We want to sell a three-finger claw with nine servo joints to university labs that teach robots by trial and error on real hardware: turning valves, flipping boxes, pulling doors. It runs for hours in a dry room, bumps into things, and gets mended by students, who should be able to change any servo with hand tools. We'd sell about 30 a year at a middling price. Our workshop cuts, bends and machines metal. There's no money for moulds at that volume, and one technician assembles every claw.

The usual test is a valve handle with three 70 mm prongs, lying under the claw. The fingers have to turn it 120° a stroke, then lift 15 mm to swing back over the prongs. With the claw pointing down, each finger should hold 0.3 kg hung from its tip for as long as anyone likes, and push 15 N for a moment at full stretch, in the direction it bends. A 50 N shove on a fingertip shouldn't damage anything. Some labs will put it on a small arm, so keep it under 1.3 kg. With the fingers straight it must fit a space 220 mm across and 270 mm high, not counting the supply lead.

It has to bolt to an ISO 9409-1-31.5-4-M5 wrist (40 h8 rim), or sit flat under a frame with bolts from above. The labs have 12 V, 15 A supplies and talk RS-485. All nine joints stalling at once mustn't overload that. A stop button on the desk must cut every drive, and so must a broken wire to it. People will trip over the lead: 60 N along it or 30 N across it mustn't reach the electrical joints.

---

## What the valve and the weight ask of a finger

Three cases size the finger. The valve sets its movement: I let the tips push at 60 mm radius on the 70 mm prongs, and sweep 130° so that each stroke overlaps the next prong. The hung 0.3 kg sets the torque, because it has to be held without a time limit. The 50 N shove sizes the metal.

## Servos in the fingers, or in the base

Motors in the base with tendons would make lighter fingers. The saving is small, though: a 72 g servo at the last joint, with its middle 56 mm below the second, costs that joint only 0.072 × 9.81 × 0.056 × sin 60° = 0.03 N·m. Tendons would add stretch, friction and a tensioning job for students. So the servo cases are the links, joined by brackets.

All nine are the same bought bus servo, an MX-28R: 12 V, 2.5 N·m at stall, with an absolute encoder. I count on a fifth of stall, 0.5 N·m, as continuous torque. The second joint is loaded most when it is bent 60° and the last link is level. The weight then hangs 140 mm out: 0.3 × 9.81 × 0.140 = 0.41 N·m, plus about 0.07 for the finger itself, makes 0.48. The next size of servo, at about 125 g, would add nearly 0.5 kg over nine joints and break the mass limit.

## An upright first joint

The first joint could swing the finger sideways or swivel it about an upright axis. A sideways joint reaches the end of the stroke with only 22° of tilt, but it pushes on a lever of at least 136 mm, so 2,500 / 136 = 18 N at stall. With an upright axis the tip is never more than 57 mm off the axis during the stroke, which gives 44 N, and the hanging weight puts no torque on that joint.

The price is a large swivel. At the end of the stroke the first joint stands at 105°, so I allow ±110°. With the tip lifted 19 mm, the second joint reaches 58° of its ±60°, and the third 60° of its ±90°. These limits are set in the controller; there are no stops.

## Three servos under one plate

Each base servo lies flat under the plate, its output 40 mm from the centre and pointing down. Its tail points outward. Pointing inward, the three tails would end 1.4 mm from the centre, where the wrist bolts go. As placed, the noses end at 28 mm radius and the M5 heads at 20 mm, and two leads pass through the gap. The first axes are 69 mm apart, and each hanging joint sweeps about 27 mm radius, leads apart, so straight fingers swivel past each other.

The plate is 6061-T6 aluminium, 136 mm across and 6 mm thick. A 2 mm recess takes the wrist's rim, and five tapped M4 holes take a frame. Every screw head on top is sunk, so a wide wrist or a beam also seats flat. A laser-cut blank is machined in one set-up, which keeps recess, dowel hole and screw patterns true to each other.

A servo's rear face has a raised middle, 3.1 mm proud of its flanges. A milled aluminium mount bridges it, and four countersunk screws clamp plate, mount and flanges together.

## Two brackets for six bending joints

A side bracket grips a servo's tail. A hinge bracket straddles the next joint, from the output disc on one side to an idler disc on a ball bearing on the other, so both bending joints are held on both sides. The same two shapes serve the second and third joints: 180 of each a year.

Both are 2 mm 5052-H32 sheet, laser-cut and bent, which needs no moulds. I estimate about 160 MPa in their webs under the 50 N shove, against a yield of 193. That is several times what printed nylon bears. The side bracket's legs are too short to spring, so they are bent narrow and milled to fit. The hinge bracket's long cheeks do spring, and need no milling. Holes close to a bend are drilled after bending.

From the second joint to the third is 69.5 mm, and from there to the tip 80 mm. Stall at the second joint gives 2,500 / 149.5 = 16.7 N at the tip.

## Fingertips

The tip is a hollow 19 mm rod with a round nose, because the swivel brings any side of it against the work. It is printed in nylon powder: 90 a year don't pay for a mould, and a worn tip comes off with four screws.

## Power, stop and leads

Nine stalled servos draw 9 × 1.4 = 12.6 A, or 151 W. The bus plugs carry 3 A each. Three servos in a chain would draw 4.2 A, so each finger has two feeds: one for the first joint, one for the other two at 2.8 A. A hub board under the plate has six ports, each with its own fuse. The main switch on the board is held on through the stop button's normally closed loop, so pressing the button or breaking its wire cuts all drives. A stop box for the desk is to be packed with each claw. It holds a latching button with two normally closed contacts, and a 12 V relay rated for 30 A. One contact closes the board's loop. The other holds on the relay, which carries the 12 V feed. Only a start button in the box pulls the relay in, and a second pole of the relay then keeps it in, so the claw stays dead when the stop button is let out again or the screen's door is shut.

Two of each finger's three leads move with the joints. The loop beside the first joint is 97 mm long, of which full swivel takes up 75. The lead across the second joint has 83 mm, of which bending takes up 69.

The printed hub cover carries a yoke past the supply plug. A cable tie holds the lead's jacket there, and the wires behind it lie slack, so a tug goes through the cover's screws into the plate.

## Assembly and service

The hub goes on first, with the plate lying on its flat top. Each finger is built on the bench. The first side bracket must be screwed to its disc before the next servo slides in and hides the screws. The finished finger then takes four screws from above, and its leads are plugged in and tied.

Two hex keys, 1.5 and 2 mm, fit all the claw's own screws. To change a base servo, the claw has to come off a frame that covers those four screws, and the servo below must come out first.

## Check against the brief

- **Valve, 120° a stroke, 15 mm lift:** met on reach, with 130° and 19 mm. Turning a real, stiff valve is to be tested, for hours on end, with an eye on the servos' heat and the moving leads' wear.
- **0.3 kg per finger:** close on paper, 0.48 of 0.5 N·m with the claw pointing down, and the third joint's clutch will add to that. Heating over hours is to be tested with the clutch fitted. With the claw level on an arm and the finger straight it needs about 0.52 N·m, so that pose can't be held for long.
- **15 N push:** met, 16.7 N.
- **50 N shove:** missed on paper, to be tested, and doubtful at the first joint. That joint has no second bearing. The shove tilts its disc with 50 × 0.194 = 9.7 N·m, which on the washer's 10.5 mm radius is about 920 N in one M2.5 screw. At the finger's own 17 N it is about 310 N. At a stalled first joint's 44 N, at the ends of the valve stroke with the tip 181 mm below the disc, it is about 760 N. In mid-stroke the tip is only 20 mm off the axis, and the joint's full 125 N there would make about 2,150 N, more than a stainless M2.5 screw bears without yielding. The controller has to keep that push to 50 N, which makes about 860 N. In the direction of bending, the shove puts 50 × 0.1495 = 7.5 N·m on the second joint's gears, three times stall. Plate and brackets should stand the shove. The first joint needs a second, wider bearing to take the tilt off the servo, and each joint a slip clutch set above 2.5 N·m and below what a test shows its gears bear. After a slip the clutch must catch again at one angle only, or the servo's encoder no longer tells where the link is.
- **Under 1.3 kg:** met only as drawn, about 1.2 kg with screws and leads, of which the servos are 0.65. To be weighed again with the first joints' bearings, all nine clutches and the tips' rubber sleeves.
- **220 × 270 mm:** met, a 182 mm circle about the claw's centre, which the cover's yoke sets, and 238 mm from plate top to tip.
- **Wrist or frame:** met, with a 40 H7 recess for the 40 h8 rim and four 5.5 mm holes on a 31.5 mm circle, or five tapped M4 holes in a flat top for bolts from above.
- **12 V, 15 A, all joints stalled, RS-485:** met, 12.6 A, and the servos' own bus is RS-485.
- **Stop button and broken wire:** met on paper by the board's one channel, with a second to come. The hub board's switch alone would keep the drives live if it failed closed, so the button's second contact also drops the relay in the 12 V feed at the desk. Neither of the two reports its own failure, so a way to check each alone has to be worked out before release. The stop box, relay included, and the door switch aren't among the model's parts yet, and the hub board's switch and fuses aren't drawn.
- **Lead, 60 N and 30 N:** to be tested. I estimate 67 N of grip once the tie has relaxed by half.
- **Servo change with hand tools:** met with the two hex keys, side cutters, new cable ties and thread locker, and with the detour at the base servos.
- **Price:** not costed. Nine bought servos will dominate it. The sum, clutches included, is due before release.

Other weak spots remain. The hard tips pinch poorly: three fingers at 3.3 N continuous and a friction of 0.15 hold 0.15 kg. So flipping boxes and pulling doors isn't shown: the tips need a rubber sleeve, which the model lacks, and then a trial at both tasks. The joints are unguarded and can trap a finger. So the claw is sold for use behind a screen only, which each lab puts up to suit its frame or arm. A door switch is to be packed with the claw. Its two normally closed contacts are wired in series with the button's, so opening the door cuts the drives as the stop button does. Bent far inward, the claw's fingers can hit each other, so the controller spreads the others first. Close to its axis the first joint would push very hard at full torque, 125 N at 20 mm, so the controller has to lower its torque limit there, to 1.0 N·m at 20 mm, and keep the tip's push within the 50 N that the brackets should stand. So far it is given only angle limits and the order of moves.

Open points, not yet in the model below:

- The first joints' bearings and all nine clutches hold up its release. Their sizes and seats, and the torque at which the clutches slip, have to be worked out.
- They and the tips' rubber sleeves have only 0.1 kg and 32 mm of height to share.

design.py (build123d, millimetres) builds the pieces and their assembly, and ends with product, the parts list, where each made piece names the folder of its shop programs. Its other words: bodies: what moves as one, the first standing still; joins: how the copies of a body hold; joints: a tree, each at 0 in the pose drawn; cables: drawn only; order: each copy with the way it comes from, and how far; show: about six seconds of the product at work; stands: false if it is held, hung or bolted down; mounted: what a wall, door or bench holds; yearly: how many are made in a year; spec: the ratings, loads, sizes and flows of such a product; drives: what moves each axis; tools: tool points with their payload. Part 1 of 2:

FILE: design.py
"""Three-finger, nine-joint servo claw: a round plate, and three like fingers of three bus servos each."""

from collections import defaultdict
from math import acos, atan2, cos, degrees, hypot, radians, sin

from build123d import *


# Servo, MX-28 type, a bought unit: motor, four spur stages, output bearing, encoder and driver board lie in its case
# Its frame: z along the output, x toward the tail.
CASE_L, CASE_W, CASE_H = 50.6, 35.6, 35.5
NOSE = 12  # output axis to the near end
TAIL = CASE_L - NOSE
NOSE_CUT, TAIL_CUT = 6.5, 5.5
FLANGE_SPAN, FLANGE_T, FLANGE_EDGE = 29.3, 3.4, 0.5
WAIST_W, WAIST_END, WAIST_CUT = 24, 32.6, 2.5
CROWN_W, CROWN_END, CROWN_CUT, CROWN_EDGE = 23, 31.8, 1.5, 0.6  # the raised front and rear faces
SEAMS, SEAM_W = (7.5, -7.5), 0.4
TAIL_HOLES = [(35.8, y) for y in (-8.5, 8.5)]
SIDE_HOLES = [(x, y) for x in (-3.5, 13, 29.5) for y in (-15, 15)]
FLUTE_YS, FLUTE_W, FLUTE_DEPTH = (-4.5, 4.5), 1.5, 0.6  # they part the tail wall into three ribs
FLANGE_HOLE, NUT_FLOOR = 2.7, 1.8
NUT_POCKET = 4.95  # 0.05 under a nut's flats: the nut is pressed in and stays
CASE_SCREWS = [(x, y) for x in (-9, 28.5) for y in (-8.5, 8.5)]
LAMP_X, LAMP_L, LAMP_W = 28.5, 1.6, 4
PORT_X, PORT_Z = 23, -3
LATCH_Z, LATCH_L, LATCH_W = 3.5, 5, 4.5
SHAFT_D, SHAFT_FOOT, SHAFT_PLAY, FOOT_GAP = 8, 8, 0.06, 0.2
SPLINE_TEETH, SPLINE_D, SPLINE_ROOT, SPLINE_L, SPLINE_PLAY = 24, 6, 5.3, 3.5, 0.01
STUB_D, STUB_MOAT, STUB_SEAT, STUB_THREAD = 7.4, 13, 1.2, 7  # the idler's seat

# Output and idler discs: the horn set HN07-N101, which comes with the servo, and its idler set HN07-I101
DISC_D, DISC_T, DISC_EDGE = 22, 2.5, 0.3
DISC_PCD, DISC_HOLES = 16, 8  # the servo's standard horn face, 8 x M2
WASHER_D, WASHER_BORE, WASHER_T = 21, 9.5, 0.5
DISC_BACK = CASE_H / 2 + WASHER_T  # the disc rides on the washer, so J1's tilt bears on its rim and not on the spline
FACE = DISC_BACK + DISC_T  # middle of the servo to the face of either disc
PILOT_HOLE, PILOT_PLAY, PILOT_H = 8, 0.2, 2  # the disc's pilot centres a web or a cheek
PILOT_D = PILOT_HOLE - PILOT_PLAY
BOSS_D, BOSS_L, BOSS_DEPTH = 9, 3.5, 3.7
BOSS_END = DISC_BACK - BOSS_L
HEAD_BORE, HEAD_DEPTH = 5, 2.5
INDEX_R, INDEX_D = 9.5, 1.2
BEARING_BORE, BEARING_D, BEARING_W, RIM_D, RIM_T, RING_D = 6, 10, 3, 11.2, 0.6, 7.4  # MF106ZZ
RIM_SEAT = 11.4
CAP_D, CAP_T, CAP_L, CAP_PLAY = RING_D, 1, 4, 0.02
CAP_SPIGOT = BEARING_BORE - CAP_PLAY  # slides through the clamped inner ring

# Brackets. The hinge bracket's long cheeks spring over the discs' chamfers, and take up 0.3 of bending error with 7 N.
SHEET, BEND_R = 2, 2
HINGE_W, HINGE_WEB, EAR, EAR_R, NOTCH_R = 23, 27.5, 3.5, 3, 1.5  # HINGE_WEB: axis to the outside of the web
CHEEK_ANGLES = (90, 135, 180, 225, 270)
WINDOW_X, WINDOW_D = -15.5, 8
SPARE_HOLES, SPARE_D = [(x, y) for x in (-12, -18) for y in (-8, 8)], 2.2
HEEL_HOLES = [(-21.5, y) for y in (-4, 0, 4)]  # a row of spare holes beside the bend
SIDE_W, SIDE_WEB, SIDE_LIP, LIP_R = 24, 42, 32.2, 3  # SIDE_WEB: servo axis to the outside of the web
BENT_SPAN, FORK_PLAY, FORK_END, FORK_R, FORK_LEAD = 29, 0.15, 38.8, 0.5, 0.4  # short legs don't spring: bent narrow, milled to size
FORK = FLANGE_SPAN + FORK_PLAY
WEB_ANGLES = (45, 135, 225, 315)  # screws between two webs
LINK = HINGE_WEB + SIDE_WEB  # J2 to J3

# Fingertip
TIP, ROD_D, ROOT_FILLET = 80, 19, 4  # TIP: J3 to the end of the nose
FOOT_T, FOOT_R = 6, 2.5
FOOT_HOLES = [(y, z) for y in (-7.5, 7.5) for z in (-14, 14)]
FOOT_SINK_D, FOOT_SINK = 4.4, 2
ROD_WALL, DRAIN_D, SPIGOT_D, SPIGOT_H = 3, 4.5, 7.6, 1.6

# Base. Nothing stands above the plate's top, so it seats on a wrist of any width, or flat on a frame.
PLATE_D, PLATE_T, PLATE_EDGE, CENTRE_HOLE = 136, 6, 0.5, 18
ROOT_R = 40  # centre to J1
RECESS_D, RECESS_DEPTH = 40, 2  # H7; it centres the plate on the 40 h8 rim of an ISO 9409-1-31.5-4-M5 flange
WRIST_PCD, WRIST_HOLE, DOWEL_HOLE = 31.5, 5.5, 5  # that flange's bolts, and its dowel (H7)
FRAME_INNER, FRAME_OUTER = (32, 69), (44, 46)  # M4 holes for a frame: radius, and angle from a finger. Its bolts enter 6 to 12 from above.
FRAME_OUTER_FINGERS = ("left", "rear")  # the hub lies beside the right finger, and no frame hole opens into it
PLATE_SPARES = [(40, 262), (40, 278), (44.5, 119), (52.5, 119)]  # small spare holes: radius, and direction from the centre
SINK_D = 5.8  # takes the mount screws' heads just under the top
MOUNT_HOLES = SIDE_HOLES[:4]
MOUNT_X0, MOUNT_X1, MOUNT_T, MOUNT_R = -7.5, 17, 5, 2
SADDLE_W, SADDLE_DEPTH, SADDLE_LEAD = CROWN_W + PILOT_PLAY, 3.6, 0.3

# Hub. It hangs under the plate between two base servos, its sockets down. Its frame: x outward, z down.
HUB_BEARING, HUB_R = 30, 52  # its direction and distance from the centre
BOARD_IN, BOARD_W, BOARD_T, BOARD_CUT, BOARD_R = -14.5, 56, 1.6, 9, 3  # its inner edge, cut corners and fillets
BOARD_CUT_ANGLE = 60  # the cut corners run along the servos
BOARD_HOLES = [(x, side * y) for x, y in ((-7, 22.5), (4.5, 24.3)) for side in (-1, 1)]
HUB_PORT_X, HUB_PORT_PITCH = -6.8, 6
HUB_PORTS = {port: (HUB_PORT_X, (k - 2.5) * HUB_PORT_PITCH) for k, port in enumerate(("rear J1", "rear J2", "left J2", "left J1", "right J2", "right J1"))}
PILOT_LAMP_AT, PILOT_LAMP_HOLE = (8.5, -14), 4.6
SPACER_D, SPACER_H = 5, 4
COVER_WALL, COVER_PLAY = 1.6, 0.4
DECK, DECK_SINK_D = 4.4, 5.2  # the cover's top takes a tug on the supply lead to the four screws, which are sunk in it
BOARD_RIM = PLATE_D / 2 - COVER_WALL - COVER_PLAY  # the outer edge's radius: the cover's tray ends flush with the plate
HOOD_IN, HOOD_OUT = 2.5, 8.5  # the cover's hood over the inlet's bare leads

# Strain relief: a yoke of the cover runs out on both sides of the supply plug, and holds the lead in a saddle on the plug's own axis.
YOKE_W, YOKE_R = 54, 1.5  # its width abreast of the hood's edge, from where it closes in to the saddle
GRIP_X, GRIP_L, GRIP_W = 34.5, 9, 11  # the saddle stands clear of the plug's 7 mm stroke
WINDOW_END, WINDOW_CUT = 28, 6  # the opening between its arms
NECK_L, NECK_DIP = 5, 0.6  # the tie lies in this neck, and draws the lead into the dip between the saddle's two cradles
CRADLE_TOP = 1  # the inner cradle ends under the plug's lower row of wires, which pass over it on the plug's stroke
SUPPLY_D = 7  # the lead's jacket, over ten wires of 1.5
SUPPLY_PULL, SUPPLY_TUG = 60, 30  # N that the grip is rated for, along the lead and across it
GRIP_TIE_W, GRIP_TIE_T, GRIP_LOCK, GRIP_LOCK_H = 4.8, 1.3, 8, 5.5

# Inlet: Molex Micro-Fit 3.0 header 43045-1000, two rows of five pins, whose plug latches on
INLET_X, INLET_L, INLET_W, INLET_H = 15.3, 9.9, 18.65, 7.4  # INLET_X: its mouth on the hub
INLET_WAYS, INLET_PITCH, INLET_ROW, INLET_PIN, INLET_HOLE = 5, 3, 8.92, 0.64, 1.02  # INLET_ROW: mouth to the first row of pins
PEG_X, PEG_Y, PEG_D = 4.6, 3.85, 3
CAVITY_W, CAVITY_L, CATCH_L, CATCH_H = 2.5, 7, 3, 1.4
INLET_AXIS = INLET_H / 2  # above the board

# Supply plug: Molex Micro-Fit 3.0 receptacle 43025-1000
MATE_L, MATE_W, MATE_H, MATE_PLAY, MATE_WELL = 14, 15.85, 6.85, 0.1, 3
MATE_OUT = MATE_L - CAVITY_L  # it stands so far out of the inlet
HOOK_W, HOOK_T, HOOK_L, HOOK_H, HOOK_ROOT = 3.4, 1, 1.5, 0.7, 3

# Bus connectors: Molex SPOX 5267-04A socket and 5264-04 plug
PINS, PIN_PITCH, PIN_ROW, PIN_D, PIN_TAIL, PIN_HOLE = 4, 2.5, 0.65, 0.7, 3.2, 0.85  # PIN_ROW: off the housing's middle
SOCKET_L, SOCKET_W, SOCKET_H, SOCKET_WALL, SOCKET_FLOOR = 12.4, 4.9, 6, 0.6, 1
PLUG_H, KEY_W, KEY_X = 7.5, 1, 3.75
LEAD_T = 1.4  # flat four-wire lead
LEAD_W = PINS * LEAD_T

# Cable ties. Each runs through a hole and round the edge beside it, and holds a lead on edge under a flange, or bunched on a cheek.
STRAP_W, STRAP_T, LOCK, LOCK_H = 1.8, 0.9, 3.6, 2.8
NOSE_TIE, MID_TIE = SIDE_HOLES[0][0], SIDE_HOLES[2][0]
TIE_IN = 16
TIE_Y, TIE_Z = (TIE_IN + CASE_W / 2) / 2, FLANGE_SPAN / 2 - FLANGE_T - LEAD_W / 2  # the middle of the lead
CHEEK_TIE_X, CHEEK_TIE_IN = SPARE_HOLES[-1][0], SPARE_HOLES[-1][1] + STRAP_T / 2
CHEEK_TIE_Y, CHEEK_TIE_Z = (CHEEK_TIE_IN + HINGE_W / 2) / 2, FACE + SHEET + LEAD_T

# Threads, clearance holes, screws and nuts
M2, M25, M3, M4 = 2, 2.5, 3, 4
CLEAR_M2, CLEAR_M25, FREE_M25, CLEAR_M3 = 2.4, 2.7, 2.9, 3.2
CAP_HEADS = {M2: (3.8, 2, 1.5), M25: (4.5, 2.5, 2)}  # ISO 4762: head diameter, head height, key
SUNK_HEAD = 5.6  # ISO 10642 M2.5
NUT_AF, NUT_H = 5, 2

# Each finger: its direction from the centre, and J1, J2, J3 as it stands. Zero is straight down; J2 and J3 bend inward when positive.
FINGERS = {"left": (210, (-9, -31, 35)), "right": (330, (-10, -51, 55)), "rear": (90, (15, -40, 49))}
LIMITS = (110, 60, 90)  # either way, set in the controller, with no stops; J1's lets a tip pass from one prong of a valve to the next
STALL, CONTINUOUS, SPEED = 2.5, 0.5, 330  # N m, and degrees a second without load, at 12 V behind 193:1
VOLTS, STALL_AMPS = 12, 1.4
TIP_FORCE = round(1000 * STALL / (LINK + TIP))  # N at a fingertip when J2 stalls

# The gait that turns a three-prong valve. Each stroke is a little longer than the 120 degrees from prong to prong.
GAIT_R, GAIT_STROKE, GAIT_DEPTH, GAIT_LIFT = 60, 130, 136, 19  # the tips' circle, their sweep on it, their depth under J2, and their lift over the prongs

# The claw hangs from its plate. z = 0 is only a datum under the lowest fingertip, not a floor
HANG = max(LINK * cos(radians(j2)) + (TIP - ROD_D / 2) * cos(radians(j2 + j3)) + ROD_D / 2 for _, (_, j2, j3) in FINGERS.values())
BASE_Z = HANG + SIDE_WEB + FACE  # middle of the J1 servos
PLATE_Z = BASE_Z + FLANGE_SPAN / 2 + MOUNT_T  # underside of the plate

UP = (Align.CENTER, Align.CENTER, Align.MIN)
DOWN = (Align.CENTER, Align.CENTER, Align.MAX)
PIN_XS = [(k - (PINS - 1) / 2) * PIN_PITCH for k in range(PINS)]
DISC_ANGLES = [k * 360 / DISC_HOLES for k in range(DISC_HOLES)]
PORTS = {side: Location(Plane((PORT_X, side * (WAIST_W / 2 - SOCKET_H), PORT_Z), (side, 0, 0), (0, side, 0))) for side in (1, -1)}


def polar(r, angle):
    return r * cos(radians(angle)), r * sin(radians(angle))


def on_disc(angles):
    return [polar(DISC_PCD / 2, a) for a in angles]


def spline_outline(play=0):
    return [polar(((SPLINE_ROOT if k % 2 else SPLINE_D) - play) / 2, k * 180 / SPLINE_TEETH) for k in range(2 * SPLINE_TEETH)]


def cut_corners(x0, x1, width, cut0, cut1):
    """A rectangle along x with its corners cut off."""
    half = [(x1, width / 2 - cut1), (x1 - cut1, width / 2), (x0 + cut0, width / 2), (x0, width / 2 - cut0)]
    return half + [(x, -y) for x, y in reversed(half)]


def nut_place(hole):
    """A flange hole's nut, with its y and a flat toward the flange's edge."""
    return Pos(hole) * Rot(0, 0, -90 if hole in TAIL_HOLES else 0 if hole[1] > 0 else 180)


def round_the_plate(points, fingers=tuple(FINGERS)):
    """Points given for a finger on +x, repeated for these fingers."""
    return [tuple(Vector(p).rotate(Axis.Z, FINGERS[name][0]))[:2] for name in fingers for p in points]


INDEX_AT = polar(INDEX_R, 180 / DISC_HOLES)
MOUNT_BOLTS = round_the_plate([(ROOT_R + x, y) for x, y in MOUNT_HOLES])
PLATE_HOLES = round_the_plate([polar(*FRAME_INNER)]) + round_the_plate([polar(*FRAME_OUTER)], FRAME_OUTER_FINGERS)
PLATE_SPARE_HOLES = [polar(*spot) for spot in PLATE_SPARES]
WRIST_BOLTS = [polar(WRIST_PCD / 2, 45 + 90 * k) for k in range(4)]
DOWEL_AT = polar(WRIST_PCD / 2, 90)
HUB_BOLTS = [tuple(Vector(HUB_R + x, y).rotate(Axis.Z, HUB_BEARING))[:2] for x, y in BOARD_HOLES]
INLET_YS = [(k - (INLET_WAYS - 1) / 2) * INLET_PITCH for k in range(INLET_WAYS)]
INLET_ZS = [INLET_AXIS + way * INLET_PITCH / 2 for way in (-1, 1)]
INLET_PINS = [(-INLET_ROW - row * INLET_PITCH, y) for row in (0, 1) for y in INLET_YS]
INLET_PEGS = [(-PEG_X, side * PEG_Y) for side in (-1, 1)]


# ---------------------------------------------------------------- made pieces

def make_base_plate():
    with BuildPart() as plate:
        Cylinder(PLATE_D / 2, PLATE_T, align=UP)
        with Locations((0, 0, PLATE_T)):
            CounterBoreHole(CENTRE_HOLE / 2, RECESS_D / 2, RECESS_DEPTH)
        chamfer(plate.edges().group_by(Axis.Z)[-1], PLATE_EDGE)
        for spots, d in ((WRIST_BOLTS, WRIST_HOLE), ([DOWEL_AT], DOWEL_HOLE), (PLATE_SPARE_HOLES, FREE_M25), (PLATE_HOLES, M4), (HUB_BOLTS, M25)):  # the last two are tapped
            with Locations(*spots):
                Hole(d / 2)
        with Locations(*[(x, y, PLATE_T) for x, y in MOUNT_BOLTS]):
            CounterSinkHole(FREE_M25 / 2, SINK_D / 2, counter_sink_angle=90)
    return plate.part


def make_base_mount():
    """A saddle over the servo's rear face; z = 0 lies on the plate."""
    with BuildPart() as mount:
        with BuildSketch():
            with Locations(((MOUNT_X0 + MOUNT_X1) / 2, 0)):
                RectangleRounded(MOUNT_X1 - MOUNT_X0, CASE_W, MOUNT_R)
            with Locations(*MOUNT_HOLES):
                Circle(FREE_M25 / 2, mode=Mode.SUBTRACT)
        extrude(amount=MOUNT_T)
        with Locations((0, 0, MOUNT_T)):
            Box(CASE_L, SADDLE_W, SADDLE_DEPTH, align=DOWN, mode=Mode.SUBTRACT)
        lips = mount.edges().group_by(Axis.Z)[-1].filter_by(Axis.X).filter_by_position(Axis.Y, -SADDLE_W / 2 - 1, SADDLE_W / 2 + 1)
        chamfer(lips, SADDLE_LEAD)
    return mount.part


def channel_section(web, lip, inside):
    """A bent U in the xz plane: its web's outside at x = web, its legs ending at x = lip."""
    way = 1 if lip > web else -1
    with BuildSketch(Plane.XZ) as section:
        for x, half, radius, mode in ((web, inside / 2 + SHEET, BEND_R + SHEET, Mode.ADD), (web + way * SHEET, inside / 2, BEND_R, Mode.SUBTRACT)):
            with Locations((lip, 0)):
                RectangleRounded(2 * abs(lip - x), 2 * half, radius, mode=mode)
        split(bisect_by=Plane((lip, 0, 0), z_dir=(-way, 0, 0)))
    return section.sketch


def make_hinge_bracket():
    """Straddles a servo; z is the joint's axis, the web lies toward -x."""
    with BuildPart() as bracket:
        extrude(channel_section(-HINGE_WEB, EAR, 2 * FACE), amount=HINGE_W / 2, both=True)
        fillet(bracket.edges().filter_by(Axis.Z).group_by(Axis.X)[-1], EAR_R)
        with BuildSketch():
            with Locations((EAR, 0)):
                SlotCenterToCenter(2 * EAR, PILOT_HOLE)
            with Locations((WINDOW_X, 0)):
                Circle(WINDOW_D / 2)
            with Locations(*on_disc(CHEEK_ANGLES)):
                Circle(CLEAR_M2 / 2)
            with Locations(*SPARE_HOLES, *HEEL_HOLES):
                Circle(SPARE_D / 2)
        extrude(amount=FACE + SHEET, both=True, mode=Mode.SUBTRACT)
        mouth = bracket.edges().filter_by(Axis.Z).group_by(Axis.X)[-1].filter_by_position(Axis.Y, -PILOT_HOLE / 2 - 1, PILOT_HOLE / 2 + 1)
        fillet(mouth, NOTCH_R)
        with BuildSketch(Plane.YZ.offset(-HINGE_WEB)):
            Circle(PILOT_HOLE / 2)
            with Locations(*on_disc(WEB_ANGLES), *FOOT_HOLES):
                Circle(M2 / 2)  # tapped
        extrude(amount=SHEET, mode=Mode.SUBTRACT)
    return bracket.part


def make_side_bracket():
    """Grips the tail of a servo; drawn in that servo's frame."""
    with BuildPart() as bracket:
        extrude(channel_section(SIDE_WEB, SIDE_LIP, BENT_SPAN), amount=SIDE_W / 2, both=True)
        fillet(bracket.edges().filter_by(Axis.Z).group_by(Axis.X)[0], LIP_R)
        with BuildSketch(Plane.XZ):
            with Locations((SIDE_LIP, 0)):
                RectangleRounded(2 * (FORK_END - SIDE_LIP), FORK, FORK_R)
            with Locations((SIDE_LIP, FORK / 2), (SIDE_LIP, -FORK / 2)):
                RegularPolygon(FORK_LEAD, 4)  # lead-in
        extrude(amount=SIDE_W / 2, both=True, mode=Mode.SUBTRACT)
        with BuildSketch():
            with Locations(*TAIL_HOLES):
                Circle(CLEAR_M25 / 2)
        extrude(amount=BENT_SPAN / 2 + SHEET, both=True, mode=Mode.SUBTRACT)
        with BuildSketch(Plane.YZ.offset(SIDE_WEB)):
            Circle(PILOT_HOLE / 2)
            with Locations(*on_disc(DISC_ANGLES)):
                Circle(CLEAR_M2 / 2)
        extrude(amount=-SHEET, mode=Mode.SUBTRACT)
    return bracket.part


def make_fingertip():
    """z = 0 lies on the hinge bracket's web; the rod points to +z, and y runs along the joint's axis."""
    r, centre = ROD_D / 2, TIP - HINGE_WEB - ROD_D / 2
    with BuildPart() as tip:
        with BuildSketch(Plane.XZ):
            with BuildLine():
                Polyline((0, centre + r), (0, FOOT_T), (r + ROOT_FILLET, FOOT_T))
                RadiusArc((r + ROOT_FILLET, FOOT_T), (r, FOOT_T + ROOT_FILLET), ROOT_FILLET)
                Line((r, FOOT_T + ROOT_FILLET), (r, centre))
                RadiusArc((r, centre), (0, centre + r), -r)
            make_face()
        revolve(axis=Axis.Z)
        Box(HINGE_W, 2 * FACE, TIP, align=UP, mode=Mode.INTERSECT)
        with BuildSketch():
            RectangleRounded(HINGE_W, 2 * (FACE + SHEET), FOOT_R)
        extrude(amount=FOOT_T)
        Cylinder(SPIGOT_D / 2, SPIGOT_H, align=DOWN)
        chamfer(tip.edges().sort_by(Axis.Z)[0], DISC_EDGE)
        with Locations(*[(x, y, FOOT_T) for x, y in FOOT_HOLES]):
            CounterBoreHole(CLEAR_M2 / 2, FOOT_SINK_D / 2, FOOT_SINK)
        with BuildSketch(Plane.XZ):  # hollow, with a drain for the powder
            with Locations((0, (FOOT_T + r + centre) / 2)):
                SlotCenterToCenter(centre - FOOT_T - r, ROD_D - 2 * ROD_WALL, rotation=90)
            with Locations((0, -SPIGOT_H)):
                Rectangle(DRAIN_D, centre, align=(Align.CENTER, Align.MIN))
            split(bisect_by=Plane.YZ)
        revolve(axis=Axis.Z, mode=Mode.SUBTRACT)
    return tip.part


def hub_outline(grow=0):
    """The board's outline, grown all round: the plate's rim outside, and two corners cut along the servos inside."""
    run, rise = polar(BOARD_CUT, BOARD_CUT_ANGLE)
    half = [(BOARD_IN, BOARD_W / 2 - rise), (BOARD_IN + run, BOARD_W / 2), (BOARD_RIM, BOARD_W / 2)]
    with BuildSketch(mode=Mode.PRIVATE) as outline:
        Polygon(*[(x, -y) for x, y in half], *reversed(half), align=None)
        with Locations((-HUB_R, 0)):
            Circle(BOARD_RIM, mode=Mode.INTERSECT)
        fillet(outline.vertices().filter_by(lambda corner: abs(corner.Y) > BOARD_R), BOARD_R)
        if grow:
            offset(amount=grow)
    return outline.sketch


def make_hub_board():
    """z = 0 faces the plate and carries the fuses and the switch; the sockets stand on the other side."""
    with BuildPart() as board:
        with BuildSketch():
            add(hub_outline())
            with Locations(*BOARD_HOLES):
                Circle(CLEAR_M25 / 2, mode=Mode.SUBTRACT)
            with Locations(*[(x + dx, y + PIN_ROW) for x, y in HUB_PORTS.values() for dx in PIN_XS]):
                Circle(PIN_HOLE / 2, mode=Mode.SUBTRACT)
            for spots, d in ((INLET_PINS, INLET_HOLE), (INLET_PEGS, PEG_D)):
                with Locations(*[(INLET_X + x, y) for x, y in spots]):
                    Circle(d / 2, mode=Mode.SUBTRACT)
        extrude(amount=BOARD_T)
    return board.part


def make_hub_cover():
    """A tray over the board, with its rim on the plate and a yoke for the supply lead; z = 0 lies on the board's socket side."""
    depth, room_w, room_h = BOARD_T + SPACER_H, INLET_W + 2 * COVER_PLAY, INLET_H + COVER_PLAY
    hood_back, grip_in, grip_out = HOOD_IN - COVER_WALL, GRIP_X - GRIP_L / 2, GRIP_X + GRIP_L / 2
    arm = [(HOOD_OUT, YOKE_W / 2), (GRIP_X - NECK_L / 2, GRIP_W / 2), (grip_out, GRIP_W / 2)]
    with BuildPart() as cover:
        with BuildSketch(Plane.XY.offset(-depth)) as plan:
            add(hub_outline(COVER_PLAY + COVER_WALL))
            Polygon(*[(x, -y) for x, y in arm], *reversed(arm), align=None)
            fillet(plan.vertices().group_by(Axis.X)[-1], YOKE_R)
        extrude(amount=depth + DECK)
        chamfer(cover.edges().group_by(Axis.Z)[-1], PLATE_EDGE)
        with BuildSketch():
            add(hub_outline(COVER_PLAY))
        extrude(amount=-depth, mode=Mode.SUBTRACT)
        with Locations((hood_back, 0)):
            Box(HOOD_OUT - hood_back, room_w + 2 * COVER_WALL, room_h + COVER_WALL, align=(Align.MIN, Align.CENTER, Align.MIN))
        with Locations((HOOD_IN, 0, -COVER_PLAY)):  # room for the inlet and for the plug's stroke
            Box(grip_in - HOOD_IN, room_w, room_h + COVER_PLAY, align=(Align.MIN, Align.CENTER, Align.MIN), mode=Mode.SUBTRACT)
        with BuildSketch(Plane.XZ):  # the arms fall away beside the plug's back, for the fingers, and the inner cradle stays low, for the wires
            Polygon((INLET_X, DECK), (WINDOW_END, -COVER_PLAY), (grip_in, -COVER_PLAY), (grip_in, CRADLE_TOP), (GRIP_X, CRADLE_TOP), (GRIP_X, DECK), align=None)
        extrude(amount=YOKE_W, both=True, mode=Mode.SUBTRACT)
        with BuildSketch() as window:  # open under inlet and plug, where the board's warm air leaves
            Polygon(*cut_corners(HOOD_IN, WINDOW_END, room_w, WINDOW_CUT, WINDOW_CUT), align=None)
            fillet(window.vertices(), YOKE_R)
        extrude(amount=-depth, mode=Mode.SUBTRACT)
        with BuildSketch(Plane.YZ.offset(GRIP_X)):  # the saddle
            with Locations((0, INLET_AXIS + SUPPLY_D / 2)):
                SlotCenterToCenter(SUPPLY_D, SUPPLY_D, rotation=90)
        extrude(amount=GRIP_L / 2, both=True, mode=Mode.SUBTRACT)
        with BuildSketch(Plane.YZ.offset(GRIP_X)):  # the neck
            Rectangle(YOKE_W, 2 * depth)
            with Locations((0, -depth)):
                RectangleRounded(SUPPLY_D, depth + INLET_AXIS - SUPPLY_D / 2 - NECK_DIP, GRIP_TIE_T, align=(Align.CENTER, Align.MIN), mode=Mode.SUBTRACT)
        extrude(amount=NECK_L / 2, both=True, mode=Mode.SUBTRACT)
        with BuildSketch():
            with Locations((HUB_PORT_X, 0)):
                Rectangle(SOCKET_L + 2 * COVER_PLAY, (len(HUB_PORTS) - 1) * HUB_PORT_PITCH + SOCKET_W + 2 * COVER_PLAY)
            with Locations(PILOT_LAMP_AT):
                Circle(PILOT_LAMP_HOLE / 2)
        extrude(amount=DECK, mode=Mode.SUBTRACT)
        with Locations(*[(x, y, DECK) for x, y in BOARD_HOLES]):
            CounterBoreHole(FREE_M25 / 2, DECK_SINK_D / 2, DECK - COVER_WALL, DECK)
    return cover.part


# ---------------------------------------------------------------- bought pieces

def make_servo_case():
    inner = FLANGE_SPAN / 2 - FLANGE_T
    waist = cut_corners(-NOSE, WAIST_END, WAIST_W, CROWN_CUT, WAIST_CUT)
    with BuildPart() as case:
        with BuildSketch(Plane.XY.offset(inner)):
            Polygon(*cut_corners(-NOSE, TAIL, CASE_W, NOSE_CUT, TAIL_CUT), align=None)
        extrude(amount=FLANGE_T)
        chamfer(case.edges().group_by(Axis.Z)[-1].sort_by(Axis.X)[1:], FLANGE_EDGE)
        with BuildSketch(Plane.XY.offset(FLANGE_SPAN / 2 - FLANGE_EDGE)):
            Polygon(*cut_corners(-NOSE, CROWN_END, CROWN_W, CROWN_CUT, CROWN_CUT), align=None)
        extrude(amount=(CASE_H - FLANGE_SPAN) / 2 + FLANGE_EDGE)
        chamfer(case.edges().group_by(Axis.Z)[-1], CROWN_EDGE)
        with Locations(*TAIL_HOLES, *SIDE_HOLES):
            Hole(FLANGE_HOLE / 2, CASE_H)
        with BuildSketch(Plane.XY.offset(inner)):  # nut pockets
            with Locations(*[nut_place(hole) for hole in TAIL_HOLES + SIDE_HOLES]):
                RegularPolygon(NUT_POCKET / 2, 6, major_radius=False)
        extrude(amount=FLANGE_T - NUT_FLOOR, mode=Mode.SUBTRACT)
        mirror(about=Plane.XY)
        with BuildSketch():
            Polygon(*waist, align=None)
        extrude(amount=inner, both=True)
        with BuildSketch(*[Plane.XY.offset(z) for z in SEAMS]):  # front, middle and rear case meet here
            Rectangle(2 * CASE_L, CASE_W)
            Polygon(*cut_corners(SEAM_W - NOSE, WAIST_END - SEAM_W, WAIST_W - 2 * SEAM_W, CROWN_CUT, WAIST_CUT), align=None, mode=Mode.SUBTRACT)
        extrude(amount=SEAM_W / 2, both=True, mode=Mode.SUBTRACT)
        with Locations(*[(WAIST_END, y) for y in FLUTE_YS]):
            Box(2 * FLUTE_DEPTH, FLUTE_W, 2 * inner, mode=Mode.SUBTRACT)
        with Locations(*PORTS.values()):
            Box(SOCKET_L, SOCKET_W, SOCKET_H, align=UP, mode=Mode.SUBTRACT)
            with Locations(*[(x, PIN_ROW) for x in PIN_XS]):
                Cylinder(PIN_HOLE / 2, PIN_TAIL + SEAM_W, align=DOWN, mode=Mode.SUBTRACT)
        with Locations(*[(PORT_X, side * WAIST_W / 2, LATCH_Z) for side in PORTS]):
            Box(LATCH_L, 2 * SEAM_W, LATCH_W, mode=Mode.SUBTRACT)
        with Locations((0, 0, CASE_H / 2)):
            CounterBoreHole((SHAFT_D + SHAFT_PLAY) / 2, WASHER_BORE / 2, CASE_H / 2 - BOSS_END + WASHER_T, CASE_H / 2 - SHAFT_FOOT + FOOT_GAP)
        with Locations((0, 0, -CASE_H / 2)):
            Cylinder(STUB_MOAT / 2, RIM_T, align=UP, mode=Mode.SUBTRACT)
            with Locations((LAMP_X, 0)):
                Box(LAMP_L, LAMP_W, SEAM_W, align=UP, mode=Mode.SUBTRACT)
        with Locations((0, 0, BEARING_W - FACE)):
            Cylinder(STUB_D / 2, 2 * RIM_T, align=UP)
            Cylinder(BEARING_BORE / 2, STUB_SEAT, align=UP, mode=Mode.SUBTRACT)
            Cylinder(M3 / 2, STUB_SEAT + STUB_THREAD, align=UP, mode=Mode.SUBTRACT)  # tapped
        head, height, key = CAP_HEADS[M2]
        with Locations(*[(x, y, -CASE_H / 2) for x, y in CASE_SCREWS]):  # sunk heads of the four case screws
            Cylinder(head / 2, height / 2, align=UP, mode=Mode.SUBTRACT)
        with BuildSketch(Plane.XY.offset(height / 2 - CASE_H / 2)):
            with Locations(*CASE_SCREWS):
                Circle(head / 2 - SEAM_W)
                RegularPolygon(key / 2, 6, major_radius=False, mode=Mode.SUBTRACT)
        extrude(amount=SEAM_W / 2 - height / 2)
    return case.part


def make_servo_output():
    with BuildPart() as shaft:
        with Locations((0, 0, SHAFT_FOOT)):
            Cylinder(SHAFT_D / 2, BOSS_END - SHAFT_FOOT, align=UP)
        with BuildSketch(Plane.XY.offset(BOSS_END)):
            Polygon(*spline_outline(SPLINE_PLAY), align=None)
        extrude(amount=SPLINE_L)
        with Locations((0, 0, BOSS_END + SPLINE_L)):
            Hole(M25 / 2, 2 * SPLINE_L)  # tapped
    return shaft.part


def make_output_disc():
    """z = 0 is the face that takes the bracket."""
    with BuildPart() as disc:
        Cylinder(DISC_D / 2, DISC_T, align=DOWN)
        Cylinder(PILOT_D / 2, PILOT_H, align=UP)
        Cylinder(BOSS_D / 2, DISC_T + BOSS_L, align=DOWN)
        rounds = disc.edges().filter_by(GeomType.CIRCLE)
        chamfer(rounds.group_by(SortBy.RADIUS)[-1] + rounds.group_by(Axis.Z)[0] + rounds.group_by(Axis.Z)[-1], DISC_EDGE)
        with Locations((0, 0, PILOT_H)):
            CounterBoreHole(CLEAR_M25 / 2, HEAD_BORE / 2, HEAD_DEPTH)
        with BuildSketch(Plane.XY.offset(-DISC_T - BOSS_L)):
            Polygon(*spline_outline(), align=None)
        extrude(amount=BOSS_DEPTH, mode=Mode.SUBTRACT)
        with PolarLocations(DISC_PCD / 2, DISC_HOLES):
            Hole(M2 / 2)  # tapped
        with Locations(INDEX_AT):  # marks the servo's mid position
            Cone(0, INDEX_D / 2, INDEX_D / 2, align=DOWN, mode=Mode.SUBTRACT)
    return disc.part


def make_idler_disc():
    """z = 0 is the face that takes the bracket."""
    with BuildPart() as disc:
        Cylinder(DISC_D / 2, DISC_T, align=DOWN)
        chamfer(disc.edges().filter_by(GeomType.CIRCLE), DISC_EDGE)
        CounterBoreHole(BEARING_D / 2, RIM_SEAT / 2, RIM_T)  # H7 seat of an MF106ZZ, a push fit; the cheek traps its flange
        chamfer(disc.edges().filter_by(GeomType.CIRCLE).group_by(SortBy.RADIUS)[0].sort_by(Axis.Z)[-1], DISC_EDGE)
        with PolarLocations(DISC_PCD / 2, DISC_HOLES):
            Hole(M2 / 2)  # tapped
    return disc.part


def make_idler_cap():
    """The idler bearing's axle; z = 0 is the shoulder that clamps the inner ring."""
    with BuildPart() as cap:
        Cylinder(CAP_D / 2, CAP_T, align=UP)
        Cylinder(CAP_SPIGOT / 2, CAP_L, align=DOWN)
        ends = cap.edges().filter_by(GeomType.CIRCLE).sort_by(Axis.Z)
        chamfer([ends[0], ends[-1]], DISC_EDGE)
        Hole(CLEAR_M3 / 2)
    return cap.part


def make_thrust_washer():
    with BuildPart() as washer:
        Cylinder(WASHER_D / 2, WASHER_T, align=UP)
        Hole(WASHER_BORE / 2)
    return washer.part


def make_inner_ring():
    with BuildPart() as ring:
        Cylinder(RING_D / 2, BEARING_W, align=DOWN)
        Hole(BEARING_BORE / 2)
    return ring.part


def make_outer_ring():
    with BuildPart() as ring:
        Cylinder(BEARING_D / 2, BEARING_W, align=DOWN)
        Cylinder(RIM_D / 2, RIM_T, align=DOWN)
        Hole(RING_D / 2 + 0.1)
    return ring.part


def make_socket():
    """z = 0 is its underside; the plug goes in from +z."""
    with BuildPart() as socket:
        Box(SOCKET_L, SOCKET_W, SOCKET_H, align=UP)
        with BuildSketch(Plane.XY.offset(SOCKET_FLOOR)):
            add(plug_section())
        extrude(amount=SOCKET_H, mode=Mode.SUBTRACT)
        with Locations(*[(x, PIN_ROW, -PIN_TAIL) for x in PIN_XS]):
            Cylinder(PIN_D / 2, PIN_TAIL + SOCKET_H - SOCKET_FLOOR, align=UP)
    return socket.part


def plug_section():
    """The plug's body, with two keys on one side."""
    with BuildSketch(mode=Mode.PRIVATE) as section:
        Rectangle(SOCKET_L - 2 * SOCKET_WALL, SOCKET_W - 2 * SOCKET_WALL)
        with Locations((-KEY_X, 0), (KEY_X, 0)):
            Rectangle(KEY_W, SOCKET_W / 2, align=(Align.CENTER, Align.MIN))
    return section.sketch


def make_plug():
    with BuildPart() as plug:
        extrude(plug_section(), amount=PLUG_H)
        with Locations(*[(x, PIN_ROW) for x in PIN_XS]):
            Cylinder(PIN_D / 2, SOCKET_H - SOCKET_FLOOR, align=UP, mode=Mode.SUBTRACT)
        with Locations(*[(x, PIN_ROW, PLUG_H) for x in PIN_XS]):
            Cylinder(LEAD_T / 2 + 0.1, SOCKET_FLOOR, align=DOWN, mode=Mode.SUBTRACT)
    return plug.part


def make_inlet():
    """z = 0 lies on the board and x = 0 is its mouth; the plug goes in from +x."""
    with BuildPart() as inlet:
        Box(INLET_L, INLET_W, INLET_H, align=(Align.MAX, Align.CENTER, Align.MIN))
        with BuildSketch(Plane.XZ):  # the catch for the plug's latch
            Polygon((-CATCH_L, INLET_H), (0, INLET_H), (-CATCH_L, INLET_H + CATCH_H), align=None)
        extrude(amount=CATCH_H / 2, both=True)
        with Locations(*[(0, y, z) for y in INLET_YS for z in INLET_ZS]):
            Box(2 * CAVITY_L, CAVITY_W, CAVITY_W, mode=Mode.SUBTRACT)
        for x, y in INLET_PINS:
            z = INLET_ZS[x < -INLET_L]
            with Locations((x, y, z)):
                Box(INLET_PIN, INLET_PIN, z + PIN_TAIL, align=DOWN)
            with Locations((x - INLET_PIN / 2, y, z)):
                Box(-x - CATCH_H, INLET_PIN, INLET_PIN, align=(Align.MIN, Align.CENTER, Align.CENTER))
        with Locations(*INLET_PEGS):
            Cylinder((PEG_D - PILOT_PLAY) / 2, PIN_TAIL, align=DOWN)
    return inlet.part


def make_supply_plug():
    """Drawn latched, in the inlet's frame."""
    ways, arm, hook = [(y, z) for y in INLET_YS for z in INLET_ZS], INLET_H + CATCH_H, -CATCH_L - HOOK_L
    with BuildPart() as plug:
        with Locations((0, 0, INLET_AXIS)):
            Box(MATE_OUT, MATE_W, MATE_H, align=(Align.MIN, Align.CENTER, Align.CENTER))
        with BuildSketch(Plane.YZ), Locations(*ways):
            Rectangle(CAVITY_W - MATE_PLAY, CAVITY_W - MATE_PLAY)
            Rectangle(INLET_PIN, INLET_PIN, mode=Mode.SUBTRACT)
        extrude(amount=-CAVITY_L)
        with BuildSketch(Plane.YZ.offset(MATE_OUT)), Locations(*ways):
            Rectangle(CAVITY_W, CAVITY_W)
        extrude(amount=-MATE_WELL, mode=Mode.SUBTRACT)
        with BuildSketch(Plane.XZ):  # the latch rocks on its root: a thumb on its tail lifts the hook
            Polygon((hook, arm), (-CATCH_L - HOOK_L / 2, arm - HOOK_H), (-CATCH_L, arm - HOOK_H), (-CATCH_L, arm), (MATE_OUT, arm), (MATE_OUT, arm + HOOK_T), (hook, arm + HOOK_T), align=None)
            with Locations((HOOK_ROOT, arm)):
                Rectangle(HOOK_T, arm - INLET_AXIS - MATE_H / 2, align=(Align.CENTER, Align.MAX))
        extrude(amount=HOOK_W / 2, both=True)
    return plug.part


def make_cap_screw(d, length):
    head, height, key = CAP_HEADS[d]
    with BuildPart() as screw:
        Cylinder(head / 2, height, align=UP)
        Cylinder(d / 2, length, align=DOWN)
        ends = screw.edges().filter_by(GeomType.CIRCLE).sort_by(Axis.Z)
        chamfer([ends[0], ends[-1]], d / 10)
        with BuildSketch(Plane.XY.offset(height)):
            RegularPolygon(key / 2, 6, major_radius=False)
        extrude(amount=-0.55 * height, mode=Mode.SUBTRACT)
    return screw.part


def make_sunk_screw(d=M25, length=16, key=1.5):
    height = (SUNK_HEAD - d) / 2
    with BuildPart() as screw:
        Cylinder(d / 2, length, align=DOWN)
        chamfer(screw.edges().sort_by(Axis.Z)[0], d / 10)
        Cone(d / 2, SUNK_HEAD / 2, height, align=DOWN)
        with BuildSketch():
            RegularPolygon(key / 2, 6, major_radius=False)
        extrude(amount=-0.7 * height, mode=Mode.SUBTRACT)
    return screw.part


def make_button_screw(d=M3, length=10, head=5.7, height=1.65, key=2):
    with BuildPart() as screw:
        with BuildSketch(Plane.XZ):
            with BuildLine():
                Polyline((0.6 * key, height), (0, height), (0, -length), (0.4 * d, -length), (d / 2, d / 10 - length), (d / 2, 0), (head / 2, 0), (head / 2, 0.25))
                RadiusArc((head / 2, 0.25), (0.6 * key, height), -d)
            make_face()
        revolve(axis=Axis.Z)
        with BuildSketch(Plane.XY.offset(height)):
            RegularPolygon(key / 2, 6, major_radius=False)
        extrude(amount=-0.6 * height, mode=Mode.SUBTRACT)
    return screw.part


def make_nut():
    with BuildPart() as nut:
        with BuildSketch():
            RegularPolygon(NUT_AF / 2, 6, major_radius=False)
            Circle(M25 / 2, mode=Mode.SUBTRACT)
        extrude(amount=NUT_H)
    return nut.part


def shut_tie(y0, y1, z0, z1, lock_z):
    """A tie drawn shut round this opening and trimmed; x = 0 is its hole."""
    with BuildPart() as tie:
        with BuildSketch(Plane.YZ):
            with Locations(((y0 + y1) / 2, (z0 + z1) / 2)):
                RectangleRounded(y1 - y0 + 2 * STRAP_T, z1 - z0 + 2 * STRAP_T, STRAP_T)
                Rectangle(y1 - y0, z1 - z0, mode=Mode.SUBTRACT)
        extrude(amount=STRAP_W / 2, both=True)
        with Locations((0, y0 - LOCK_H / 2, lock_z)):
            Box(LOCK, LOCK_H, LOCK)
    return tie.part


def make_cable_tie():
    """On a servo's +y, +z flange."""
    return shut_tie(TIE_IN, CASE_W / 2, TIE_Z - LEAD_W / 2, FLANGE_SPAN / 2, TIE_Z - LEAD_W / 2 + STRAP_T)


def make_cheek_tie():
    """On the +y edge of a hinge bracket's idler cheek."""
    return shut_tie(CHEEK_TIE_IN, HINGE_W / 2, -CHEEK_TIE_Z - LEAD_T, -FACE, -FACE - SHEET - LOCK / 2)


def make_grip_tie():
    """Drawn tight round the supply lead and the neck of the cover's yoke; z = 0 is the lead's axis."""
    back = INLET_AXIS + BOARD_T + SPACER_H
    with BuildPart() as tie:
        with BuildSketch(Plane.YZ):
            for grow, mode in ((GRIP_TIE_T, Mode.ADD), (0, Mode.SUBTRACT)):
                Circle(SUPPLY_D / 2 + grow, mode=mode)
                with Locations((0, (GRIP_TIE_T - back) / 2)):
                    RectangleRounded(SUPPLY_D + 2 * grow, back + GRIP_TIE_T + 2 * grow, GRIP_TIE_T + grow, mode=mode)
        extrude(amount=GRIP_TIE_W / 2, both=True)
        with Locations((0, 0, SUPPLY_D / 2 + GRIP_TIE_T / 2)):
            Box(GRIP_LOCK, GRIP_LOCK, GRIP_LOCK_H, align=UP)
    return tie.part


def make_spacer():
    with BuildPart() as spacer:
        Cylinder(SPACER_D / 2, SPACER_H, align=UP)
        Hole(CLEAR_M25 / 2)
    return spacer.part


# ---------------------------------------------------------------- where each copy goes, and in which order

FLIP = Rot(180, 0, 0)
PLATE_TOP = PLATE_Z + PLATE_T
HUB = Rot(0, 0, HUB_BEARING) * Pos(HUB_R, 0, PLATE_Z - SPACER_H) * FLIP
MOUTH, GRIP = HUB * Pos(INLET_X, 0, BOARD_T), HUB * Pos(GRIP_X, 0, BOARD_T + INLET_AXIS)
FEED_SIDES = {"left": 1, "right": -1, "rear": 1}  # the flank of each base servo that the hub's leads come to
places, bodies = defaultdict(list), defaultdict(list)
joints, drives, joins, tools, cables, frames, cases = [], [], [], [], [], {}, {}


def point(frame, at=(0, 0, 0)):
    return [round(v, 4) for v in (frame * Pos(at)).position]


def heading(frame, way=(0, 0, 1)):
    return [round(v, 6) for v in ((frame * Pos(way)).position - frame.position).normalized()]


def copy(piece, body, place):
    """Notes one more copy of a piece, and gives its name."""
    places[piece].append(place)
    bodies[body].append(name := f"{piece}-{len(places[piece])}")
    return name


def put(names, frame, way=(0, 0, 1), travel=20):
    return {"put": names, "from": heading(frame, way), "travel": travel}


def screws(piece, body, face, spots):
    """The step that sets screws or spacers on a face, whose z points out of the work."""
    return put([copy(piece, body, face * Pos(spot)) for spot in spots], face)


def nuts(joint, body, frame, holes):
    """Steps that bring nuts in between the flanges, and press them into the pockets of the one on the frame's +z side."""
    steps = []
    for hole in holes:
        seat = frame * Pos(0, 0, FLANGE_SPAN / 2 - NUT_FLOOR - NUT_H) * nut_place(hole)
        joins.append([name := copy("Nut M2.5", body, seat), cases[joint], "press"])
        steps.append({"put": [name], "path": [[travel * v for v in heading(seat, way)] for way, travel in (((0, 0, -1), 3), ((0, 1, 0), 15))]})
    return steps


def servo(joint, on, moves, frame, angle, limit, sense=1):
    """A servo with its output disc, and the joint that it drives. Gives the steps, and its two sockets."""
    out = frame * Rot(0, 0, sense * angle)
    case, shaft = copy("Servo case", on, frame), copy("Servo output", moves, out)
    cases[joint] = case
    sockets = {side: copy("Bus socket", on, frame * port) for side, port in PORTS.items()}
    joins.extend([socket, case, "solder"] for socket in sockets.values())  # they come fitted, soldered to the board in the case
    joints.append({"name": joint, "type": "hinge", "on": on, "moves": moves, "at": point(frame, (0, 0, BOSS_END)), "axis": heading(frame, (0, 0, sense)), "range": [-limit - angle, limit - angle]})
    drives.append({"joint": joint, "by": [case, shaft], "rated": CONTINUOUS, "peak": STALL, "speed": SPEED, "brake": False})
    return [
        {"put": [case, shaft]},
        *[put([socket], frame * PORTS[side], travel=12) for side, socket in sockets.items()],
        put([copy("Thrust washer", on, frame * Pos(0, 0, CASE_H / 2))], frame),
        put([copy("Output disc", moves, out * Pos(0, 0, FACE))], frame),
        screws("Screw M2.5x6", moves, out * Pos(0, 0, FACE + PILOT_H - HEAD_DEPTH), [(0, 0)]),
    ], sockets


def bending_joint(joint, on, moves, frame, angle, limit):
    """Steps that fit a servo into its side bracket, then the group of that name with its hinge bracket over both discs."""
    steps, sockets = servo(joint, on, moves, frame, angle, limit)
    out = frame * Rot(0, 0, angle)
    back = out * FLIP * Pos(0, 0, FACE)
    idler, outer, inner = copy("Idler disc", moves, back), copy("Idler bearing outer ring", moves, back), copy("Idler bearing inner ring", on, back)
    steps += [
        {"group": f"{joint} idler", "steps": [{"put": [idler]}, put([outer, inner], back)]},
        put([f"@{joint} idler"], back),
        put([copy("Idler cap", on, back)], back),
        screws("Screw M3x10", on, back * Pos(0, 0, CAP_T), [(0, 0)]),
        *nuts(joint, on, frame, TAIL_HOLES), *nuts(joint, on, frame * FLIP, TAIL_HOLES),
    ]
    return [
        {"group": f"{joint} servo", "steps": steps},
        put([f"@{joint} servo"], frame, (-1, 0, 0)),
        *[screws("Screw M2.5x6", on, side * Pos(0, 0, BENT_SPAN / 2 + SHEET), TAIL_HOLES) for side in (frame, frame * FLIP)],
        put([f"@{moves} frame"], out, (-1, 0, 0), 30),
        *[screws("Screw M2x4", moves, side * Pos(0, 0, FACE + SHEET), on_disc(CHEEK_ANGLES)) for side in (out, out * FLIP)],
    ], sockets


def web(frame, x):
    """The plane across a link at x, with its z toward the fingertip and its y along the joint's axis."""
    return frame * Location(Plane((x, 0, 0), (0, -1, 0), (-1, 0, 0)))


def plug(body, socket, place):
    name = copy("Bus plug", body, place * Pos(0, 0, SOCKET_FLOOR))
    joins.append([name, socket, "press"])  # pushed in by hand and held by its friction lock
    return put([name], place, travel=10)


def tie(piece, body, place, to):
    """The step that ties a lead to a copy."""
    joins.append([name := copy(piece, body, place), to, "tie"])
    return {"put": [name], "in_place": "tied"}


def flange_tie(joint, body, frame, x, y, z):
    """A tie in the hole at x of the flange on these sides of a joint's servo."""
    return tie("Cable tie", body, frame * Location(Plane((x, 0, 0), (y * z, 0, 0), (0, 0, z))), cases[joint])

def finger(name, bearing, pose):
    """Steps that build one finger and hang it from the plate, and those that plug its leads in."""
    upper, middle, end = (f"{name} {link}" for link in ("upper", "middle", "end"))
    j1 = Rot(0, 0, bearing) * Pos(ROOT_R, 0, BASE_Z) * FLIP
    j2 = j1 * Rot(0, 0, -pose[0]) * Location(Plane((0, 0, FACE + SIDE_WEB), (0, 0, -1), (0, -1, 0)))
    j3 = j2 * Rot(0, 0, pose[1]) * Pos(-LINK, 0, 0)
    last = j3 * Rot(0, 0, pose[2])
    frames[name] = j1, j2, j3, last
    tip = copy("Fingertip", end, web(last, -HINGE_WEB))
    tools.append({"on": tip, "at": point(last, (-TIP, 0, 0)), "payload_kg": 0.3})

    root, ports1 = servo(f"{name} J1", "base", upper, j1, pose[0], LIMITS[0], sense=-1)
    root += [
        *nuts(f"{name} J1", "base", j1 * FLIP, MOUNT_HOLES),
        put([copy("Side bracket", upper, j2)], j1),
        screws("Screw M2x4", upper, web(j2, SIDE_WEB - SHEET), on_disc(DISC_ANGLES)),
    ]
    hinge = copy("Hinge bracket", middle, j3 * Pos(LINK, 0, 0))
    middle_frame = {"group": f"{middle} frame", "steps": [
        {"put": [hinge]},
        put([copy("Side bracket", middle, j3)], j3, (-1, 0, 0)),
        screws("Screw M2x4", middle, web(j3, SIDE_WEB - SHEET), on_disc(WEB_ANGLES)),
    ]}
    end_frame = {"group": f"{end} frame", "steps": [
        {"put": [copy("Hinge bracket", end, last)]},
        put([tip], last, (-1, 0, 0)),
        screws("Screw M2x6", end, web(last, -HINGE_WEB - FOOT_T + FOOT_SINK), FOOT_HOLES),
    ]}
    second, ports2 = bending_joint(f"{name} J2", upper, middle, j2, pose[1], LIMITS[1])
    third, ports3 = bending_joint(f"{name} J3", middle, end, j3, pose[2], LIMITS[2])
    saddle = put([copy("Base mount", "base", j1 * Pos(0, 0, BASE_Z - PLATE_Z))], j1, (0, 0, -1))
    heads = j1 * FLIP * Pos(0, 0, PLATE_TOP - BASE_Z - (SINK_D - SUNK_HEAD) / 2)
    feed = FEED_SIDES[name]
    return [
        {"group": f"{name} finger", "steps": [*root, middle_frame, *second, end_frame, *third, saddle]},
        put([f"@{name} finger"], j1, travel=30),
        screws("Screw M2.5x16", "base", heads, MOUNT_HOLES),
        *[plug(body, ports[side], frame * PORTS[side]) for body, ports, frame, sides in (("base", ports1, j1, [feed]), (upper, ports2, j2, PORTS), (middle, ports3, j3, [1])) for side in sides],
        *[flange_tie(f"{name} J1", "base", j1, x, feed, 1) for x in ([NOSE_TIE, MID_TIE] if name == "left" else [MID_TIE])],
        flange_tie(f"{name} J2", upper, j2, MID_TIE, 1, -feed), flange_tie(f"{name} J2", upper, j2, MID_TIE, -1, 1),
        tie("Cheek tie", middle, j3 * Pos(LINK + CHEEK_TIE_X, 0, 0), hinge),
    ]


def hub():
    """Steps that fit the hub under the plate, and plug in the six feeds."""
    board, face = copy("Hub board", "base", HUB), HUB * Pos(0, 0, BOARD_T)
    seats = {port: face * Pos(at) for port, at in HUB_PORTS.items()}
    sockets = {port: copy("Bus socket", "base", seat) for port, seat in seats.items()}
    soldered = [*sockets.values(), copy("Inlet", "base", MOUTH)]
    joins.extend([name, board, "solder"] for name in soldered)
    return [
        {"group": "hub", "steps": [{"put": [board]}, put(soldered, HUB)]},
        screws("Spacer", "base", HUB * Pos(0, 0, -SPACER_H), BOARD_HOLES),
        put(["@hub"], HUB),
        put([copy("Hub cover", "base", face)], HUB),
        screws("Screw M2.5x12", "base", face * Pos(0, 0, COVER_WALL), BOARD_HOLES),
        *[plug("base", sockets[port], seats[port]) for port in HUB_PORTS],
    ]


def supply():
    """Steps that lay the supply plug into the yoke and push it home, then tie its lead into the saddle."""
    joins.append([name := copy("Supply plug", "base", MOUTH), "Inlet-1", "snap"])
    path = [[travel * v for v in heading(MOUTH, way)] for way, travel in (((1, 0, 0), CAVITY_L + COVER_PLAY), ((0, 0, 1), 15))]
    return [{"put": [name], "path": path}, tie("Grip tie", "base", GRIP, "Hub cover-1")]


# The hub goes on first, with the plate lying on its flat top.
order = [{"put": [copy("Base plate", "base", Pos(0, 0, PLATE_Z))]}, *hub()]
for name, (bearing, pose) in FINGERS.items():
    order += finger(name, bearing, pose)
order += supply()

# The fingers share the room under the plate: one swivels fully once it is straight, and swings fully inward once it is centred and the others are spread.
for name, (_, pose) in FINGERS.items():
    named = {joint["name"]: joint for joint in joints}
    spread = {f"{other} J2": -LIMITS[1] - at[1] for other, (_, at) in FINGERS.items() if other != name}
    named[f"{name} J1"]["after"] = {f"{name} J2": -pose[1], f"{name} J3": -pose[2]}
    named[f"{name} J2"]["after"] = spread | {f"{name} J1": -pose[0], f"{name} J3": -pose[2]}


def lead(*stations, d=LEAD_T):
    """A lead through stations of (body, frame, point, direction)."""
    cables.append({"d": d, "finish": "black plastic", "through": [[body, point(frame, at), heading(frame, way)] for body, frame, at, way in stations]})


# One rail: 12 V from an outside 15 A supply. Each servo draws 1.4 A at stall, all nine 12.6 A.
# Supply, USB bus adapter and stop button stand at the operator's desk. Their one lead latches into the hub's inlet and runs straight out through the cover's saddle:
# three wires of 12 V (AWG 20, 4.2 A each, of 5), three of ground, the RS-485 pair and the stop loop
# On the hub the rail passes a 15 A fuse and a MOSFET, then a 3 A resettable fuse at each of six ports.
# The stop button is a latching, normally closed mushroom in the MOSFET's gate line. Pressed, or with its wire broken, it cuts all nine drives; it has one channel
# Each finger has two ports, so no plug of 3 A carries more than two servos: one feeds J1 (1.4 A), the other J2 and, through it, J3 (2.8 A).
# Each servo holds its own motor bridge and encoder; there are no brakes, fans or other sensors.
# Each lead has ground, 12 V and the RS-485 pair (4 x AWG 21). Its four wires are drawn as one strand
PLUG_Y, WIRE_Z = WAIST_W / 2 - SOCKET_H + SOCKET_FLOOR + PLUG_H, PORT_Z - PIN_ROW
PLUG_Z = BOARD_T + SOCKET_FLOOR + PLUG_H
BEND_Y = PLUG_Y + 6.5  # room for the bend behind each plug
UNDER = Pos(0, 0, PLATE_Z)
FEED_RUNS = {  # from the hub toward each base servo; the left pair passes between the wrist bolts and the rear servo
    "left J1": [(HUB, (-15, 2, PLUG_Z + 7), (-1, -0.3, 0)), (UNDER, (0, 21, -10), (-1, 0, 0.1)), (UNDER, (-21, 12, -10), (-1, -0.8, -0.3))],
    "left J2": [(HUB, (-15, -4, PLUG_Z + 7), (-1, -0.4, 0)), (UNDER, (0, 24, -10), (-1, 0, 0.1)), (UNDER, (-23, 15, -10), (-1, -0.7, -0.3))],
    "right J1": [(HUB, (-5, 24, PLUG_Z + 7), (0.4, 1, 0))],
    "right J2": [(HUB, (-14, 19, PLUG_Z + 12), (-0.4, 1, 0.3))],
    "rear J1": [(HUB, (-5, -23, PLUG_Z + 7), (0.4, -1, 0))],
    "rear J2": [(HUB, (-14, -18, PLUG_Z + 12), (-0.4, -1, 0.3))],
}


def from_hub(port):
    """The stations from a hub plug to the flank of a base servo."""
    return [("base", HUB * Pos(0, PIN_ROW, 0), (*HUB_PORTS[port], PLUG_Z), (0, 0, 1)), *[("base", *station) for station in FEED_RUNS[port]]]


def at_plug(body, frame, side, way):
    """The station at a servo's plug; way is 1 for a lead that leaves it, -1 for one that arrives."""
    return body, frame, (PORT_X, side * PLUG_Y, WIRE_Z), (0, side * way, 0)


def at_tie(body, frame, x, y, z, way):
    return body, frame, (x, y * TIE_Y, z * TIE_Z), (way, 0, 0)


for name, (j1, j2, j3, _) in frames.items():
    upper, middle, feed, far = f"{name} upper", f"{name} middle", FEED_SIDES[name], name == "left"
    # Hub to J1. This lead doesn't move.
    lead(*from_hub(f"{name} J1"),
         *([at_tie("base", j1, NOSE_TIE, feed, 1, 1), ("base", j1, (PORT_X - 7.5, feed * BEND_Y, WIRE_Z), (1, 0, -0.1))] if far else []),
         at_plug("base", j1, feed, -1))
    # Hub to J2. Between the two ties a loop of 97 bows beside the J2 servo; swivelled to either limit, the finger takes up 75 at most.
    lead(*from_hub(f"{name} J2"),
         *([("base", j1, (NOSE_TIE, feed * (TIE_Y + 4), TIE_Z - 2), (1, 0, 0.3))] if far else []),
         at_tie("base", j1, MID_TIE, feed, 1, 1),
         ("base", j1, (20, feed * 26, 11), (0, feed, 0.3)),
         ("base", j1, (8, feed * 40, 20), (-0.6, 0, 1)),
         (upper, j2, (24, 6, -feed * 37), (-0.4, 0.3, feed)),
         (upper, j2, (23, 21, -feed * 17), (-0.2, 0.2, feed)),
         at_tie(upper, j2, MID_TIE, 1, -feed, -1),
         (upper, j2, (MID_TIE - 7, BEND_Y - 2, -feed * 2.5), (0, 0.4, feed)),
         (upper, j2, (MID_TIE + 1, BEND_Y + 1.5, feed * 5.5), (1, 0.1, -feed * 0.1)),
         at_plug(upper, j2, 1, -1))
    # J2 to J3. It arches over the idler, across J2's axis and off the gripping side: 83 between the ties, of which bending takes up 69 at most.
    lead(at_plug(upper, j2, -1, 1),
         (upper, j2, (PORT_X - 1, 0.5 - BEND_Y, 1), (-0.3, -0.2, 1)),
         at_tie(upper, j2, MID_TIE, -1, 1, -1),
         (upper, j2, (MID_TIE - 7, 2 - BEND_Y, 2), (0, -0.3, -1)),
         (upper, j2, (6, -21, -19), (0, 0.2, -1)),
         (upper, j2, (5, -6, -32), (-0.3, 1, -0.2)),
         (middle, j3, (LINK + CHEEK_TIE_X, CHEEK_TIE_Y, -CHEEK_TIE_Z), (-1, 0, 0)),
         (middle, j3, (PORT_X + 8.5, BEND_Y, -14), (-1, 0.3, 1.2)),
         at_plug(middle, j3, 1, -1))

# The supply lead. Its ten wires lie slack between the plug and the jacket, which the tie grips; it is drawn as one strand, as far as the saddle's end
lead(("base", MOUTH, (MATE_OUT, 0, INLET_AXIS), (1, 0, 0)), ("base", GRIP, (GRIP_L / 2, 0, 0), (1, 0, 0)), d=SUPPLY_D)


def posture(j1, j2, j3, seconds, steady=False):
    """All three fingers move to these angles."""
    angles = {f"{name} J{k + 1}": round(angle - pose[k], 1) for name, (_, pose) in FINGERS.items() for k, angle in enumerate((j1, j2, j3))}
    return {"move": angles, "seconds": seconds, "steady": steady}
